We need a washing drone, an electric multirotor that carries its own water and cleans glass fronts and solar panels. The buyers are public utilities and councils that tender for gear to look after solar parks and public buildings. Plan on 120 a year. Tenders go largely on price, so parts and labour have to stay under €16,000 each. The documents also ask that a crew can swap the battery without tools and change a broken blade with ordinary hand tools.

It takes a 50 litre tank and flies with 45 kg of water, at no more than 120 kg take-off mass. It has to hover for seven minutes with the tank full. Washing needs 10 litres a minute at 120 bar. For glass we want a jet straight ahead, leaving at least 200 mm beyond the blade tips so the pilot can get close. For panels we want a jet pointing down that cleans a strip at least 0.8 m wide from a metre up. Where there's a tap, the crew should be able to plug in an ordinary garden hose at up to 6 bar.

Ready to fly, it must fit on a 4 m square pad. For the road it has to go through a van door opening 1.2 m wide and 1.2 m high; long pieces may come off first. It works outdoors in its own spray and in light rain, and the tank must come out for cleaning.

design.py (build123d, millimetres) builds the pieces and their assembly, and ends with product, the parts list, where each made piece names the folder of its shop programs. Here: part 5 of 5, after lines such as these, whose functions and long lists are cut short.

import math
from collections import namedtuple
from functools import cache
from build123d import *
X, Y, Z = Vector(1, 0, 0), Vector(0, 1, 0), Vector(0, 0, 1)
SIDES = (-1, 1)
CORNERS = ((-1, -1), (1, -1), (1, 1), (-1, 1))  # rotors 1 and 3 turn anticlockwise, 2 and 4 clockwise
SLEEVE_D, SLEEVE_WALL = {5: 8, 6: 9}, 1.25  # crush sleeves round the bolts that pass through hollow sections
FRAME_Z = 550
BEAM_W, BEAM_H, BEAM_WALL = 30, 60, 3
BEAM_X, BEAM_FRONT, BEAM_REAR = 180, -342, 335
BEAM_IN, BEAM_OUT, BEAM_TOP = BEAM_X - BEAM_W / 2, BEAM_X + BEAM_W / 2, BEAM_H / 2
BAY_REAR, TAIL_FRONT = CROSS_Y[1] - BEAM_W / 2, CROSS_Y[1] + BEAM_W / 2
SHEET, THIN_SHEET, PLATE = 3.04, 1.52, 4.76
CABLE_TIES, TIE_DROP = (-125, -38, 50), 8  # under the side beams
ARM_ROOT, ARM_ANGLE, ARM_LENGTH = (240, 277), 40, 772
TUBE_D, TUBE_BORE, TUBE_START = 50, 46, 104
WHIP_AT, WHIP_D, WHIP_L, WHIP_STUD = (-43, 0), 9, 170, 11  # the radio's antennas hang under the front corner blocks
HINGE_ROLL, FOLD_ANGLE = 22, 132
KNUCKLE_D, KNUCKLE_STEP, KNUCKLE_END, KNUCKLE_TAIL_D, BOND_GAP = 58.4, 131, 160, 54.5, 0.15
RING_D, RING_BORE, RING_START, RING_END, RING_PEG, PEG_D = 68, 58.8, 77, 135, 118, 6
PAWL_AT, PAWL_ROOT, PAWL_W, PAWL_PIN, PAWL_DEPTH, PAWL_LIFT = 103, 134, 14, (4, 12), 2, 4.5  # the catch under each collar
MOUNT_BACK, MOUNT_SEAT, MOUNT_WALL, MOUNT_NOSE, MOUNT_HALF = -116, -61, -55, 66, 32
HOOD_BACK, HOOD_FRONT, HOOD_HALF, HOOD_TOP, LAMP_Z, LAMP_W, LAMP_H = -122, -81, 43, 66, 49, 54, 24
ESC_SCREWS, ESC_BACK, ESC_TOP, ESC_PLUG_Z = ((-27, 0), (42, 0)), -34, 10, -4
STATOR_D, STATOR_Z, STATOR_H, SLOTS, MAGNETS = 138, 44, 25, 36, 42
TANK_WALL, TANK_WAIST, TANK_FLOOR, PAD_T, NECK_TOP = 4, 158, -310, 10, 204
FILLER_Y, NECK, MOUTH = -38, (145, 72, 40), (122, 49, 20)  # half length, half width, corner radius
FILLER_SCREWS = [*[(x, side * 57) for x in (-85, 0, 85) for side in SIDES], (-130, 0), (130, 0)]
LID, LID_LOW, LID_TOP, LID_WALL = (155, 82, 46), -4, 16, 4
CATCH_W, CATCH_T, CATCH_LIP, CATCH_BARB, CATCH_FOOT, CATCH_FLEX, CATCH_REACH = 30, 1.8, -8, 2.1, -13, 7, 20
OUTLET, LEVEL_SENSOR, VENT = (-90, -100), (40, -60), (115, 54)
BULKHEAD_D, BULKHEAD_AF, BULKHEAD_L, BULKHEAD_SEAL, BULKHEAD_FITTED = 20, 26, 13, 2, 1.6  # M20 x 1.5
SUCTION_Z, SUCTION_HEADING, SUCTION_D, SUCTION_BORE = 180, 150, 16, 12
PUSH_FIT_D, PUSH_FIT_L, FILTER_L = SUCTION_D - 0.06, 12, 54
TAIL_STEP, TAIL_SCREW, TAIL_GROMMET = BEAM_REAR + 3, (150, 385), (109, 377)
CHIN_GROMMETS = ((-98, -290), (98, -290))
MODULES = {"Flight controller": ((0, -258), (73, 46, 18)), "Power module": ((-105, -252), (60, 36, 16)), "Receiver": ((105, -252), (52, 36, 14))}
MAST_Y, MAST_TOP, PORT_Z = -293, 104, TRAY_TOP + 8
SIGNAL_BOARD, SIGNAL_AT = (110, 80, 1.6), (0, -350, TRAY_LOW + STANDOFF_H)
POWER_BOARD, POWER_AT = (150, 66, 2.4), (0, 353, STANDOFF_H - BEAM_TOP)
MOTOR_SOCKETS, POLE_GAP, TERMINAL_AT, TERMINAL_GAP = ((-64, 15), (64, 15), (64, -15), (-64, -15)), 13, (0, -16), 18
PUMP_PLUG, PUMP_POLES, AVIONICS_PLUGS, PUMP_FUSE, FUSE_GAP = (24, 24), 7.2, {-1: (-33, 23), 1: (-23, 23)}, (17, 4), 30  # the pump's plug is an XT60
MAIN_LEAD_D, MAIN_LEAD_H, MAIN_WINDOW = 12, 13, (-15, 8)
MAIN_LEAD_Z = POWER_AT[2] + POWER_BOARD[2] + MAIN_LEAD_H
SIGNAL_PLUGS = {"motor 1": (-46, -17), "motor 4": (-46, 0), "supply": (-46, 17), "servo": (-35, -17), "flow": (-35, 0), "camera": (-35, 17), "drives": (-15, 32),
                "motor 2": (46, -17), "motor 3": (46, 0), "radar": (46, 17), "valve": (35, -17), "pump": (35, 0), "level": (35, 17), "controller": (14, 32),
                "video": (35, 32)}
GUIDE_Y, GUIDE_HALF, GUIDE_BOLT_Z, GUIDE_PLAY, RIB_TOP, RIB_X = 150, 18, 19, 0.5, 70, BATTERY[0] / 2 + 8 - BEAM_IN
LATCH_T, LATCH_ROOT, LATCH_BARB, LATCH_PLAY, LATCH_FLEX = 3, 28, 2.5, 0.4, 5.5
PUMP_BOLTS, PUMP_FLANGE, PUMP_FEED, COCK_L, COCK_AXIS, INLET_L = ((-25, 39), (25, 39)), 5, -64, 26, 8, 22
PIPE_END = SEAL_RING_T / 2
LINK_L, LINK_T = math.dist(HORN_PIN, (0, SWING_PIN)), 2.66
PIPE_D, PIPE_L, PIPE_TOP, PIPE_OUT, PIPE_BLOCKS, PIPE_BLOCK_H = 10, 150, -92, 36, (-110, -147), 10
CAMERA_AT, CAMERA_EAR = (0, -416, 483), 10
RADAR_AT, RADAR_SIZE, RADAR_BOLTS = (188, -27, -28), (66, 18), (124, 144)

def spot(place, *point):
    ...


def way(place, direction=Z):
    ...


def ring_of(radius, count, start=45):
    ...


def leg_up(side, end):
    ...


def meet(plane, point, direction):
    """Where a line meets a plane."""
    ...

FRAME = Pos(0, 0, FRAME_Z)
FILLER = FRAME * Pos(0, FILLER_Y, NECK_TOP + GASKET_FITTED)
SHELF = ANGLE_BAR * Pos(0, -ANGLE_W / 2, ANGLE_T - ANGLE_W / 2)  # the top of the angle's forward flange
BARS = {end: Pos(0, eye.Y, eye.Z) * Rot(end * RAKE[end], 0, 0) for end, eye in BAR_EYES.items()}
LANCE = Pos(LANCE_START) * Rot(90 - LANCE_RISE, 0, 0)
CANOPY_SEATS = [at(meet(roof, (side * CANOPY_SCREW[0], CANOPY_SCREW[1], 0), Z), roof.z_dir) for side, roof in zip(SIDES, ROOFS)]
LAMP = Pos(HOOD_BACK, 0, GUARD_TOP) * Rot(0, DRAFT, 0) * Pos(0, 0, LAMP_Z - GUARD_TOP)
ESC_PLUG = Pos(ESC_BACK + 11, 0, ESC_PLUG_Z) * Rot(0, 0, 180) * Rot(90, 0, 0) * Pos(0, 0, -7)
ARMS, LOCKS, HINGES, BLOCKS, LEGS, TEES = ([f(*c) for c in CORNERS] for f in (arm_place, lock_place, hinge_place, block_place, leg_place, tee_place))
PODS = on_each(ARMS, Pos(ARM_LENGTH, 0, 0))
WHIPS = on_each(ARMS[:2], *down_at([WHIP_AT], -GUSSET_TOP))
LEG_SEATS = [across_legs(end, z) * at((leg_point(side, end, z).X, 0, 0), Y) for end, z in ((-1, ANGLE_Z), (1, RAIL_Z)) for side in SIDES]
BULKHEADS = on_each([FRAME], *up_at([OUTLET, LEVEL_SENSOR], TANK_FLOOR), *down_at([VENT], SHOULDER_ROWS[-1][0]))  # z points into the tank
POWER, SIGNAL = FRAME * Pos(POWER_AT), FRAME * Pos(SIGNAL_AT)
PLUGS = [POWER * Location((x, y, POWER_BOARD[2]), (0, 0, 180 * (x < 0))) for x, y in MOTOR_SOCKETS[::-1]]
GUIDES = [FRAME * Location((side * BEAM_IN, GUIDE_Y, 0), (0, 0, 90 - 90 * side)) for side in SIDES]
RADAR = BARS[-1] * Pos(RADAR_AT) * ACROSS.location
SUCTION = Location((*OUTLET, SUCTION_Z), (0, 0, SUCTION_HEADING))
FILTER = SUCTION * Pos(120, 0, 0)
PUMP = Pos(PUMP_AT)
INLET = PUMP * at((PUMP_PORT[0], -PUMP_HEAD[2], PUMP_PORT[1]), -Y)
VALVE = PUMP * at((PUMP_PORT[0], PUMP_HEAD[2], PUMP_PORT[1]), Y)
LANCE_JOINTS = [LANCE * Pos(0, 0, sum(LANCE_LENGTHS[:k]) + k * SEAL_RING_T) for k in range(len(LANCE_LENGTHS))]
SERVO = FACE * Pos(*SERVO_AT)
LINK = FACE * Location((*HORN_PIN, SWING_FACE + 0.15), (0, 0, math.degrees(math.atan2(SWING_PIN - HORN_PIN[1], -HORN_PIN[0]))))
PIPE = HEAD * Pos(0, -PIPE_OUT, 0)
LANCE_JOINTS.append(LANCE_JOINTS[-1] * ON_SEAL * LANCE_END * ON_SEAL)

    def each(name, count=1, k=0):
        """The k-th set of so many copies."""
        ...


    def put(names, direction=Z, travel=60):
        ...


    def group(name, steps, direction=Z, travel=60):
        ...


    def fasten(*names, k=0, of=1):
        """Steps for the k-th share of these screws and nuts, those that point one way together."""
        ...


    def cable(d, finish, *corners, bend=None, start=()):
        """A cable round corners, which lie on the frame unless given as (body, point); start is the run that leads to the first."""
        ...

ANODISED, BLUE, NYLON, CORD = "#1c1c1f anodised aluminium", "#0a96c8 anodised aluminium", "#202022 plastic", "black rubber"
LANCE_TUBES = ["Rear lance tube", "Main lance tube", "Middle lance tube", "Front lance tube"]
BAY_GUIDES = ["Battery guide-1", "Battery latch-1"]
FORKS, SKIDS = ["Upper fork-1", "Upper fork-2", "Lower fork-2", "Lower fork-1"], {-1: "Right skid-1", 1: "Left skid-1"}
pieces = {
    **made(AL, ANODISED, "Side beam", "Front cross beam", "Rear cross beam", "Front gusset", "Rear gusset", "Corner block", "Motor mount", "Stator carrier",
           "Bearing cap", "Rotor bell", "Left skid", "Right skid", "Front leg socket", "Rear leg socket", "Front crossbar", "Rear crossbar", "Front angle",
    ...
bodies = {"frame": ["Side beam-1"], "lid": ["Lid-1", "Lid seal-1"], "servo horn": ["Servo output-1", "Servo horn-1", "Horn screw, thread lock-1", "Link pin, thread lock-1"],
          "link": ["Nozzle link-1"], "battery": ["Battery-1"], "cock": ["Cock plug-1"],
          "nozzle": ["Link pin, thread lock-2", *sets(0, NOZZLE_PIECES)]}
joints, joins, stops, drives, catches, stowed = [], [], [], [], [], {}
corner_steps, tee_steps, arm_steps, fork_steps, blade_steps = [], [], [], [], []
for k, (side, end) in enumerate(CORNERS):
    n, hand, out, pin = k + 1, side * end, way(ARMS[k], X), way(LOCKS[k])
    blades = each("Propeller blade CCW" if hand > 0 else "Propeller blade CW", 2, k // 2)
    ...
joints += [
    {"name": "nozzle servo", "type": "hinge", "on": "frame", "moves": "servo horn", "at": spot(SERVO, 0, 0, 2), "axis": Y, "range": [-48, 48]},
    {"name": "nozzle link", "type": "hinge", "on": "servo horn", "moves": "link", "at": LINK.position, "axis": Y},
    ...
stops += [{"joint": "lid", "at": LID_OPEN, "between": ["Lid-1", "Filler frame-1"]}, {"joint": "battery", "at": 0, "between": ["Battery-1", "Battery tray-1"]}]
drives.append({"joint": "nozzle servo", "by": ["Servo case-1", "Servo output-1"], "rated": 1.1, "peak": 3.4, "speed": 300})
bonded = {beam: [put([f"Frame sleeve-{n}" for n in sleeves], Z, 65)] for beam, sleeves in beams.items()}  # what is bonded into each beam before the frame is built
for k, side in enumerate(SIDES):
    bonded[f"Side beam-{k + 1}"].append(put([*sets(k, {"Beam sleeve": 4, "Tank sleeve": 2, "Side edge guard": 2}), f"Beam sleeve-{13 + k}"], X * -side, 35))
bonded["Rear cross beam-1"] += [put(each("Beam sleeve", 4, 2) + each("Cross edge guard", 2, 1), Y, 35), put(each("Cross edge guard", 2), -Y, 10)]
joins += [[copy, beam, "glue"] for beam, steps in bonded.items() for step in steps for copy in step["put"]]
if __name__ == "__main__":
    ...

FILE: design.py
    joins += [
        *[[copy, "Tank-1", "press"] for copy in each("Tank bush", 4)], *[[copy, "Filler frame-1", "glue"] for copy in each("Lid pin", 2)],
        *[[f"Tank pad-{n}", f"Side beam-{n}", "glue"] for n in (1, 2)], *[[copy, "Chin cover-1", "snap"] for copy in each("Grommet", 2)],
        ["Strainer-1", "Filler frame-1", "rests"], ["Lid seal-1", "Lid-1", "glue"],
        ["Filler gasket-1", "Filler frame-1", "glue"], ["Lead duct-1", "Battery socket-1", "glue"], ["Gap pad-1", "Power tray-1", "glue"],
        ["Signal box gasket-1", "Avionics tray-1", "glue"], ["Power box gasket-1", "Power tray-1", "glue"],
        *[[f"{box} box seal-1", f"{box} box cover-1", "glue"] for box in ("Signal", "Power")], *[[copy, "Power box-1", "glue"] for copy in ("Lead seal-1", *each("Plug seal", 2))],
        *[[plate, copy, "solder"] for plate in each("Bus plate", 2) for copy in ("Main terminal-1", *each("Power socket", 4))],
        ["Nose insert-1", "Canopy-1", "glue"], ["Nose block-1", "Canopy-1", "glue"], ["Satellite antenna-1", "Antenna mast-1", "glue"],
        *[[f"Cover insert-{n}", f"Canopy post-{n}", "press"] for n in (1, 2)], *[[copy, "Tail cover-1", "glue"] for copy in each("Tail block", 2)],
        ["Tail grommet-1", "Power tray-1", "snap"], *[[copy, f"Side beam-{k + 1}", "press"] for k in range(2) for copy in each("Cable tie", 3, k)],
        ["Main terminal-1", "Power board-1", "solder"], ["Suction elbow-1", "Tank outlet-1", "press"], ["Suction tube-1", "Suction elbow-1", "press"],
        ["Suction tube-1", "Flow meter-1", "press"], ["Suction tube-2", "Flow meter-1", "press"], ["Suction tube-2", "Filter-1", "press"],
        ["Lance clamp-1", SKIDS[-1], "clamp"], ["Lance clamp-1", "Main lance tube-1", "clamp"], ["Lance saddle-1", "Rear lance tube-1", "clamp"],
        ["Servo horn-1", "Servo output-1", "press"], ["Swing bush-1", "Swing arm-1", "press"]]

    def gear_steps(side):
        steps = [put(SKIDS[side])] + [put("Lance clamp-1", leg_up(-1, -1), 270)] * (side < 0)
        for end, socket in zip(SIDES, ("Front leg socket", "Rear leg socket")):
            k = CORNERS.index((side, end))
            steps += [put(f"{socket}-{1 + (side > 0)}", leg_up(side, end)), *fasten("Skid bolt", "Skid nut", k=k, of=4)]
        return group(SKIDS[side][:-2].lower(), steps, -Z)

    def bulkhead_steps(k, fitting):
        """The back nut is reached in through the tank's mouth."""
        inward, (x, y, _) = way(BULKHEADS[k]), BULKHEADS[k].position
        return [put(f"Bulkhead gasket-{k + 1}", -inward, 20), put(fitting, -inward, 80), {"put": [f"Back nut-{k + 1}"], "path": [inward * 75, [-x, FILLER_Y - y, 0], Z * 460]}]

    def box_steps(k, box):
        return [*group(f"{box.lower()} box cover", [put(f"{box} box cover-1"), put(f"{box} box seal-1", -Z, 10)]), *fasten("Box screw", k=k, of=2)]

    ahead, along = way(LANCE), way(SUCTION, X)
    order = [
        # frame
        put(each("Front gusset", 2) + each("Rear gusset", 2)), put(each("Frame pin", 16), Z, 15),
        *[step for beam, steps in bonded.items() for step in group(beam.lower(), [put(beam), *steps], Z, 80)], *corner_steps,
        put(each("Front gusset", 2, 1) + each("Rear gusset", 2, 1)), put(each("Frame pin", 16, 1), Z, 15),
        *fasten("Gusset screw, thread lock", "Stub screw, thread lock", "Blanking screw, thread lock", "Frame bolt", "Frame nut"),
        put(each("Beam plug", 2), -Y, 14), put(each("Beam plug", 2, 1), Y, 14), *fasten("Plug screw"), put(each("Cable tie", 6), -Z, 12),
        *[step for n, place in enumerate(GUIDES) for step in group(f"guide {n + 1}", [put(BAY_GUIDES[n]), put(each("Guide insert", 2, n), way(place, X), 10)])],
        *fasten("Guide bolt, thread lock"), *fork_steps, *fasten("Fork bolt", "Fork nut"),
        # avionics
        *group("avionics", [put("Avionics tray-1"), put(each("Standoff", 4), -Z, 12), put("Signal box gasket-1"), put("Signal board-1"), *fasten("Board screw, thread lock", of=2),
                            put("Signal box-1"), *box_steps(0, "Signal"), put([*each("Canopy post", 2), "Antenna mast-1"]), *fasten("Mast screw"),
                            *[put(f"Cover insert-{n}", way(seat), 10) for n, seat in enumerate(CANOPY_SEATS, 1)],
                            put([f"{name}-1" for name in MODULES], Y), *fasten("Module screw"), put("Satellite antenna-1")]),
        *group("chin", [put("Chin cover-1"), put(each("Grommet", 2), -Z, 10), put("Camera bracket-1", -Z), *fasten("Bracket screw", "Bracket nut")], -Z),
        *fasten("Tray bolt", "Tray nut"),
        # landing gear
        *gear_steps(-1), *gear_steps(1), *fasten("Leg bolt, thread lock"),
        put("Front crossbar-1", -way(BARS[-1]), 25), put("Rear crossbar-1", -way(BARS[1]), 25), *tee_steps, *fasten("Tee screw", "Tee bolt", "Tee nut"),
        *[put(f"Leg sleeve-{n}", -way(seat), 35) for n, seat in enumerate(LEG_SEATS, 1)], put("Front angle-1", -Y), *fasten("Angle bolt", "Angle nut"),
        *group("rail", [put("Rear rail-1"), put("Lance saddle-1"), *fasten("Saddle bolt", "Saddle nut")], -Y), *fasten("Rail bolt", "Rail nut"),
        # arms and radar
        *arm_steps, put(each("Whip antenna", 2), -Z, 15),
        *group("radar", [put("Radar bracket-1"), put(["Radar-1", "Radar window-1"], way(RADAR)), *fasten("Radar screw")], way(RADAR)),
        put("Radar cap-1", -way(RADAR), 15), *fasten("Radar bolt", "Radar nut"),
        # nozzle head
        *group("nozzle head", [
            put("Nozzle plate-1"), put(each("Tie mount", 2), Y, 40), *fasten("Tie mount screw"),
            put(["Servo case-1", "Servo output-1"], Y), *fasten("Servo screw", "Servo nut"), put("Servo horn-1", -Y), *fasten("Horn screw, thread lock"),
            *group("nozzle", [put("Swing arm-1"), put("Swing bush-1", Y), put(each("Pipe block", 2), -Y), *fasten("Block screw, thread lock"), put("Nozzle pipe-1", -Z, 80),
                              put(each("Set screw, thread lock", 2), -Y, 10), put("Pipe union-1", Z, 15), put("Pipe union-2", -Z, 15),
                              put("Pipe sealing ring-1", Z, 15), put("Pipe sealing ring-2", -Z, 15), put("Turbo nozzle-1", -Z, 15)], -Y),
            put("Swing pivot-1", -Y, 30), *fasten("Swing nut"), {"put": ["Swing guide-1"], "path": [Z * -12.5, Y * 30]}, *fasten("Swing guide screw, thread lock"),
            put("Nozzle link-1", -Y), put(each("Link pin, thread lock", 2), -Y, 10), put("Swivel elbow-1", Z, 15)], way(SHELF, -Y), 120),
        *fasten("Plate bolt", "Plate nut"), put(["Camera-1", *each("Camera lens", 2)], -Y), *fasten("Camera bolt", "Camera nut"),
        # battery bay, pump and power board
        *group("battery tray", [put("Battery tray-1"), put(each("Battery shoe", 2)), *fasten("Shoe screw")], -Z, 250),
        *group("power tray", [put("Power tray-1"), put([*each("Standoff", 4, 1), "Tail grommet-1"], -Z, 12), put(["Power box gasket-1", "Gap pad-1"])], Y, 90),
        *fasten("Hanger bolt", "Hanger nut"), *group("battery socket", [put(["Battery socket-1", *each("Socket contact", 2)]), put("Lead duct-1", Y, 10)], -Y, 45),
        *fasten("Connector bolt, thread lock"), put(each("Tray strap", 2), -Z, 50), *fasten("Strap bolt", "Beam bolt", "Strap nut"),
        *group("pump", [put("Pump cradle-1"), put(each("Rubber mount", 4)), put(["Pump-1", "Pump head-1"]),
                        *fasten("Head bolt, thread lock", "Pump screw, thread lock"), put(["Feed cock-1", "Cock plug-1"], -X, 15), put("Hose coupling-1", -X, 15),
                        put("Inlet connector-1", -Y, 15), put("Relief valve-1", Z, 15), put("Diverter valve-1", Y, 15),
                        put(each("Cradle post", 2), Z, 130), *fasten("Post screw, thread lock", of=2)], -Y, 20),
        *fasten("Cradle bolt", "Cradle nut"), *fasten("Post screw, thread lock", k=1, of=2),
        *group("power board", [put("Power board-1"), put([*each("Power socket", 4), "Main terminal-1"]),
                               *[put(f"Bus {layer}-{n}", -Z, 10) for n in (1, 2) for layer in ("insulator", "plate")]], Z, 80), *fasten("Board screw, thread lock", k=1, of=2),
        *group("power box", [put("Power box-1"), put("Plug seal-1", -X, 15), put("Plug seal-2", X, 15), put("Lead seal-1", -Y, 10)], Z, 80), *box_steps(1, "Power"),
        *[put(f"Power plug-{n}", way(place, X), 20) for n, place in enumerate(PLUGS, 1)],
        # tank: with battery and canopy off and its four bolts out, it lifts out again for cleaning
        put(each("Tank pad", 2)),
        {"group": "tank", "steps": [
            put("Tank-1"), put(each("Tank bush", 2), -X, 20), put(each("Tank bush", 2, 1), X, 20),
            *[step for n, name in enumerate(("Tank outlet-1", "Level sensor-1", "Tank vent-1")) for step in bulkhead_steps(n, name)],
            *group("filler", [put("Filler frame-1"), put("Filler gasket-1", -Z, 15)]), *fasten("Filler screw"),
            *[{"put": [f"{name}-{n}"], "path": [Z * -10, [-x, -y, 0], Z * 50]} for n, (x, y) in enumerate(FILLER_SCREWS, 1) for name in ("Filler washer", "Filler nut")],
            put("Strainer-1"),
            *group("lid", [put("Lid-1"), put("Lid seal-1", -Z, 20)], Z, 30), put("Lid pin-1", -X, 30), put("Lid pin-2", X, 30)]},
        {"put": ["@tank"], "path": [[0, 0, 14], [0, 44, 68], [0, 0, 450]]},
        *fasten("Tank bolt, thread lock"),
        put("Suction elbow-1", -Z, 15), *[put(name, along, 15) for name in ("Suction tube-1", "Flow meter-1", "Suction tube-2", "Filter-1")],
        # lance
        put("Rear lance tube-1", -ahead, 170), *[put(name, -ahead, 20) for name in ("Lance union-1", "Lance sealing ring-1", "Hose end-1")],
        *[step for n, (name, out) in enumerate(zip([*LANCE_TUBES[1:], "Lance tip"], map(way, LANCE_JOINTS[1:])), 2)
          for step in (put(f"Lance union-{n}", out, 20), put(f"Lance sealing ring-{n}", out, 20), put(f"{name}-1", out, 600 if n == 2 else 20))],
        *[step for k in range(4) for step in fasten("Lance screw", k=k, of=4)],
        # covers, battery and blades
        *group("canopy", [put("Canopy-1"), put("Nose insert-1", -Y), put("Nose block-1", Y, 30)], Z, 160),
        *group("tail", [put("Tail cover-1"), put(each("Tail block", 2), -Y, 20)], Z, 120), *fasten("Cover screw", "Chin screw", "Tail screw"), put("Battery-1", Z, 460), *blade_steps]

    def in_frame(*points):
        return [spot(FRAME, *p) for p in points]

    def slack(k, y, z, port, quarters=21, radius=16):
        """From a plug on a motor controller, in a loose coil down the tube; it pays out the 140 mm that the fold takes."""
        first, step = ARM_LENGTH + MOUNT_SEAT - 40, (KNUCKLE_END + 68 - ARM_LENGTH - MOUNT_SEAT) / quarters
        coil = [((first + q * step, u, v), (step, -v * math.pi / 2, u * math.pi / 2))
                for q in range(1, quarters) for u, v in ring_of(radius, 1, math.degrees(math.atan2(z, y)) + 90 * q - 45)]
        run = [((ARM_LENGTH + port.X, port.Y, port.Z), -X), ((first + 32, port.Y, port.Z), -X), *coil]
        return [[f"arm {k + 1}", spot(ARMS[k], *point), way(ARMS[k], direction).normalized()] for point, direction in run]

    def through_arm(k, y, z, x):
        """From the coil, bundled through the hinge, and on through the corner block to where the arm's line is x from the middle."""
        start, out = spot(ARMS[k], 0, 0.8 * y, 0.45 * z), way(ARMS[k], X)
        return [(f"arm {k + 1}", start + out * KNUCKLE_END), (f"arm {k + 1}", start + out * TUBE_START), start + out * RING_START, start,
                meet(Plane.YZ.offset(CORNERS[k][0] * x), spot(ARMS[k], 0, y, z), out)]

    inner_lane, outer_lane = (BEAM_X + side * (BEAM_W / 2 - BEAM_WALL + SLEEVE_D[6] / 2) / 2 for side in SIDES)  # in a side beam, past the crush sleeves

    def motor_lead(k, pole):
        """It is drawn in with its contacts crimped on, and they then click into the plug at each end."""
        (side, end), z = CORNERS[k], 9.5 * pole
        plug, port = (spot(place, 27, pole * POLE_GAP / 2, 7) for place in (PLUGS[k], ESC_PLUG))
        x = (118 if end < 0 else 132) + 3.5 * pole * side
        in_beam = in_frame((side * inner_lane, 175, z), (side * inner_lane, 228, 15 * pole), (side * x, 274, 15 * pole))
        route = through_arm(k, 0, z, x) if end > 0 else through_arm(k, 0, z, inner_lane) + in_beam
        return cable(6.5, "red rubber" if pole > 0 else CORD, *route, (side * x, TAIL_FRONT - 5, FRAME_Z + z), (side * x, plug.Y, plug.Z), plug, bend=21, start=slack(k, 0, z, port))

    def in_ties(side, offset=0):
        """Forward through the cable ties under a side beam."""
        return in_frame(*[(side * BEAM_X + offset, y, -BEAM_TOP - TIE_DROP) for y in (CABLE_TIES[-1] + 45, CABLE_TIES[0] - 45)])

    def to_board(name, lane):
        """Up beside the avionics tray, and down through the box's seal into a plug of the signal board."""
        plug = spot(SIGNAL, *SIGNAL_PLUGS[name], SIGNAL_BOARD[2])
        return [(*lane, plug.Z + (34 if abs(lane[0]) > 80 else 52)), (plug.X, plug.Y, plug.Z + 52), plug + Z * 33, plug]

    def motor_signal(k):
        side, end = CORNERS[k]
        lane, y = (side * 112, -286 + 3 * end), -7 * side
        route = through_arm(k, y, 13, 178) if end < 0 else through_arm(k, y, 13, outer_lane) + in_frame((side * outer_lane, 175, 9), (side * outer_lane, -243, 9))
        return cable(3, CORD, *route, *in_frame((side * 140, -248, 13), (*lane, 13)), *to_board(f"motor {k + 1}", lane), start=slack(k, y, 13, Vector(ESC_BACK, 1.5 * y, 6)))

    def device_lead(name, slot_angle, *route):
        """From a device below the frame, up through a grommet of the chin cover."""
        (x, y), (dx, dy) = CHIN_GROMMETS[SIGNAL_PLUGS[name][0] > 0], ring_of(4, 1, slot_angle)[0]
        return cable(3, CORD, *route, (x + dx, y + dy, FRAME_Z - 85), *to_board(name, (x + dx, y + dy)), bend=30)

    def module_port(name, side, y=0):
        (x0, y0), size = MODULES[name]
        return spot(FRAME, x0 + side * (size[0] / 2 - 2), y0 + y, PORT_Z)

    def in_pod(k, *points):
        return [(f"arm {k + 1}", spot(PODS[k], *p)) for p in points]

    def avionics_feed(side, *route):
        """From its own fuse on the power board, forward through a side beam and up to the avionics tray."""
        plug = spot(POWER, *AVIONICS_PLUGS[side], POWER_BOARD[2])
        run = ((110, 350, 42), (110, 320, 0), (110, 272, 0), (outer_lane, 240, 0), (outer_lane, 175, -9), (outer_lane, -252, -9), (135, -252, -9), (121, -277, -9), (121, -277, PORT_Z))
        return cable(4, CORD, plug, plug + Z * 58, plug + (10 * side, -26, 58), *in_frame(*[(side * x, y, z) for x, y, z in run]), *route)

    def whip_lead(k):
        side, low, lane = SIDES[k], -14, -277 - 2 * SIDES[k]
        return cable(2, CORD, spot(WHIPS[k], 0, 0, -WHIP_STUD), spot(ARMS[k], *WHIP_AT, low), *in_frame((side * 150, -242, low), (129, lane, low), (129, lane, PORT_Z),
                     (143 + side, lane, PORT_Z), (143 + side, -256 + 4 * side, PORT_Z)), module_port("Receiver", 1, 4 * side - 4))

    pump_plug = spot(POWER, *PUMP_PLUG, POWER_BOARD[2])
    # Rails:
    #   66.6 V: battery (own switch and protection) > anti-spark socket > 35 mm2 pair > terminal > two copper bus plates under the power board.
    #     270 A when it washes with a full tank and the pack has sagged to 60 V; 600 A for seconds at full thrust.
    #     Four 150 A plugs > 8 AWG pairs > motor controllers > three phases and a lamp each. A 50 A fuse > pump, 36 A.
    #     A 1 A fuse > a lead of its own > flight controller > radio and satellite antenna. A 3 A fuse > power module.
    #   12 V, 8 A: power module > signal board > one fuse each for servo (3 A stalled), valve (MOSFET, 0.8 A), camera, radar, flow meter and level sensor,
    #     and through a diode the flight controller's backup input.
    # Each motor controller has its own PWM throttle line, and reports on a motor CAN bus (500 kbit/s). Pump and radar are on a second CAN bus.
    # The motors are sensorless and have no brakes. There is no stop button on board: the radio cuts the drives, and low water stops the pump.
    cables = [
        *[motor_lead(k, pole) for k in range(4) for pole in SIDES], *[motor_signal(k) for k in range(4)],
        *[cable(6.5, CORD, *in_pod(k, (x, 26, -2), (x, 58, -2), (x, 58, STATOR_Z - 6)), bend=20) for k in range(4) for x in (-6, 2, 10)],
        *[cable(2, CORD, *in_pod(k, (-20, -26, 2), (-20, -40, 2), (-88, -36, 10), (-88, -36, 44), (-88, 0, LAMP_Z), spot(LAMP, 3, 0, 0))) for k in range(4)],
        # a braided sleeve round the leads in each fold
        *[cable(20, "black fabric", *[(f"arm {k + 1}", spot(arm, x, 0, 0)) for x in (KNUCKLE_END, TUBE_START)], spot(arm, RING_START, 0, 0), arm.position)
          for k, arm in enumerate(ARMS)],
        *[cable(MAIN_LEAD_D, finish, *in_frame((x, BAY_REAR - SHEET, MAIN_LEAD_Z), (x, POWER_AT[1] + TERMINAL_AT[1] - 1, MAIN_LEAD_Z)))
          for x, finish in ((-TERMINAL_GAP / 2, CORD), (TERMINAL_GAP / 2, "red rubber"))],
        *[cable(4.5, finish, pump_plug + X * dx, pump_plug + (dx, 0, 66 - dx), *[(TAIL_GROMMET[0] - dx, TAIL_GROMMET[1], z) for z in (598 - dx, 380)], (135 - dx, 350, 288),
                spot(PUMP, 135 - dx, 70, 107), spot(PUMP, 135 - dx, 28, 107), bend=20) for dx, finish in ((-PUMP_POLES / 2, CORD), (PUMP_POLES / 2, "red rubber"))],
        avionics_feed(-1, *in_frame((-146, -277, PORT_Z), (-146, -252, PORT_Z)), module_port("Power module", -1)),
        avionics_feed(1, *in_frame((72, -277, PORT_Z + 4), (56, -258, PORT_Z)), module_port("Flight controller", 1)),
        cable(3, "red rubber", module_port("Power module", 1, -8), *in_frame((-62, -260, PORT_Z), (-62, -295, PORT_Z)), *to_board("supply", (-62, -295))),
        *[cable(4, CORD, module_port("Flight controller", side, -9), *in_frame((side * 50, -267, PORT_Z), (side * 50, -298, PORT_Z)), *to_board(name, (side * 50, -298)))
          for side, name in zip(SIDES, ("drives", "controller"))],
        cable(3, CORD, module_port("Flight controller", 1, 9), module_port("Receiver", -1, 3)),
        cable(3, CORD, module_port("Receiver", -1, -8), *in_frame((68, -260, PORT_Z), (68, -298, PORT_Z - 3)), *to_board("video", (68, -298))),
        whip_lead(0), whip_lead(1),
        cable(3, CORD, module_port("Flight controller", -1), *in_frame((-48, -258, PORT_Z), (-48, -258, 72), (-25, -292, 82), (-25, -292, MAST_TOP))),
        device_lead("camera", 270, spot(Pos(CAMERA_AT), -12, 8, -17), (-12, -365, 466), (-70, -330, 466)),
        device_lead("servo", 150, spot(SERVO, 10, 0, -36), spot(SERVO, 10, 0, -75), (-135, -310, 425)),
        device_lead("flow", 30, spot(SUCTION, 72, 0, 22), spot(SUCTION, 72, 0, 42), (-120, -205, 228), (-96, -288, 275)),
        device_lead("radar", 315, spot(RADAR, -12, RADAR_SIZE[0] / 2, 9), spot(RADAR, -12, 70, 9), (120, -310, 400)),
        device_lead("level", 225, spot(FRAME, *LEVEL_SENSOR, TANK_FLOOR - BULKHEAD_FITTED - 10), (*LEVEL_SENSOR, 205), (80, -205, 226), (95, -293, 275)),
        device_lead("pump", 45, spot(PUMP, 168, -28, 107), (172, 120, 288), *in_ties(1, -1.7), (172, -250, 460), (140, -287, 460)),
        device_lead("valve", 135, spot(VALVE, 0, 0, 70) + Z * 17, (-49, 313, 260), (150, 296, 300), (182, 170, 430), *in_ties(1, 1.7), (178, -250, 450), (135, -292, 450)),
        # hoses: filter to pump, valve to lance, valve to nozzle
        cable(SUCTION_D, "clear", *[spot(FILTER, x, 0, 0) for x in (FILTER_L - PUSH_FIT_L, FILTER_L, FILTER_L + 64)], (-215, 104, 166),
              *[spot(INLET, 0, 0, z) for z in (INLET_L + 60, INLET_L, INLET_L - PUSH_FIT_L)]),
        cable(10, CORD, spot(VALVE, 0, 0, 42) - X * 15, (-205, 285, 203), (-268, 305, 370), (-275, 400, 500), (-205, 620, 440), (-190, 650, 215), spot(LANCE, 0, 0, -115),
              spot(LANCE, 0, 0, -58), bend=110),
        cable(8, CORD, spot(VALVE, 0, 0, 42) + Z * 15, (-49, 285, 270), (-140, 296, 400), (-150, 250, 470), (-BEAM_X, 160, 500), *in_ties(-1), (-212, -235, 420),
              (-245, -310, 378), (-240, -400, 388), ("nozzle", spot(PIPE, -110, 0, PIPE_TOP + PIPE_END + 58)), ("nozzle", spot(PIPE, -42, 0, PIPE_TOP + PIPE_END + 58)), bend=90)]

    def all_four(joint, value):
        return {f"{joint} {n}": value for n in range(1, 5)}

    def spun(turns):
        return {f"rotor {n}": side * end * 360 * turns for n, (side, end) in enumerate(CORNERS, 1)}

    product = {
        "name": "Folding quadcopter drone for spraying and washing, 50 L",
        "yearly": 120,
        "pieces": pieces, "bodies": bodies, "joins": joins, "joints": joints, "stops": stops, "drives": drives, "cables": cables, "order": order,
        "loops": [{"between": ["link", "nozzle"], "at": spot(LINK, LINK_L, 0, 0), "axis": Y}],
        "limbs": [*catches,
                  {"name": "lid catch", "of": "Lid-1", "box": [[-16, -LID[1] - CATCH_REACH - 3, CATCH_FOOT - 1], [16, 1 - LID[1], 9]], "at": spot(FILLER, 0, -LID[1] - 2.4, 9),
                   "axis": -X, "range": [0, CATCH_FLEX]},
                  {"name": "battery latch", "of": "Battery latch-1", "box": [[RIB_X - 4, -GUIDE_HALF - 1, LATCH_ROOT], [RIB_X + 12, GUIDE_HALF + 1, RIB_TOP + 25]],
                   "at": spot(GUIDES[1], RIB_X + 3, 0, LATCH_ROOT), "axis": Y, "range": [0, LATCH_FLEX]}],
        "bends": [[copy, f"Arm tube-{k + 1}"] for k in range(4) for copy in each("Fork bumper", 2, k)] + [[copy, "Battery-1"] for copy in each("Socket contact", 2)],
        "tools": [{"on": "Tank-1", "at": spot(FRAME, 0, -60, TANK_FLOOR), "payload_kg": 45}],
        "carries": [{"on": ["Tank-1"], "newtons": 440}],
        "balances": True,
        "show": [{"move": all_four("lock catch", PAWL_LIFT), "seconds": 0.2}, {"move": stowed, "seconds": 0.8}, {"move": all_four("arm fold", FOLD_ANGLE), "seconds": 1.2},
                 {"move": all_four("arm fold", 0), "seconds": 1.2}, {"move": dict.fromkeys(stowed, 0), "seconds": 0.8}, {"move": all_four("lock catch", 0), "seconds": 0.2},
                 *[{"move": {**spun(turns), "nozzle servo": angle}, "seconds": 1.2, "steady": True} for turns, angle in ((2, 48), (4, -48), (6, 0))]],
        # Power, time and speed are for a hover at 106 kg, with a full tank and the pump off.
        "spec": {"grams": 54000, "volts": 66.6, "watts": 13700, "run_hours": 0.12, "use": "aircraft, outdoor", "rpm": 1600,
                 "loads": [{"on": "Propeller hub-1", "newtons": 540, "way": Z}, {"in": "Front lance tube-1", "bar": 150}, {"in": "Nozzle pipe-1", "bar": 150}],
                 "flows": [{"of": "water", "bar": 120, "in": spot(LANCE, 0, 0, -55), "out": spot(LANCE_JOINTS[-1], 0, 0, 47), "bore": 5},
                           {"of": "water", "bar": 120, "in": spot(PIPE, -39, 0, PIPE_TOP + PIPE_END + 58), "out": spot(PIPE, 0, 0, PIPE_TOP - PIPE_L - 87), "bore": 4}]},
    }
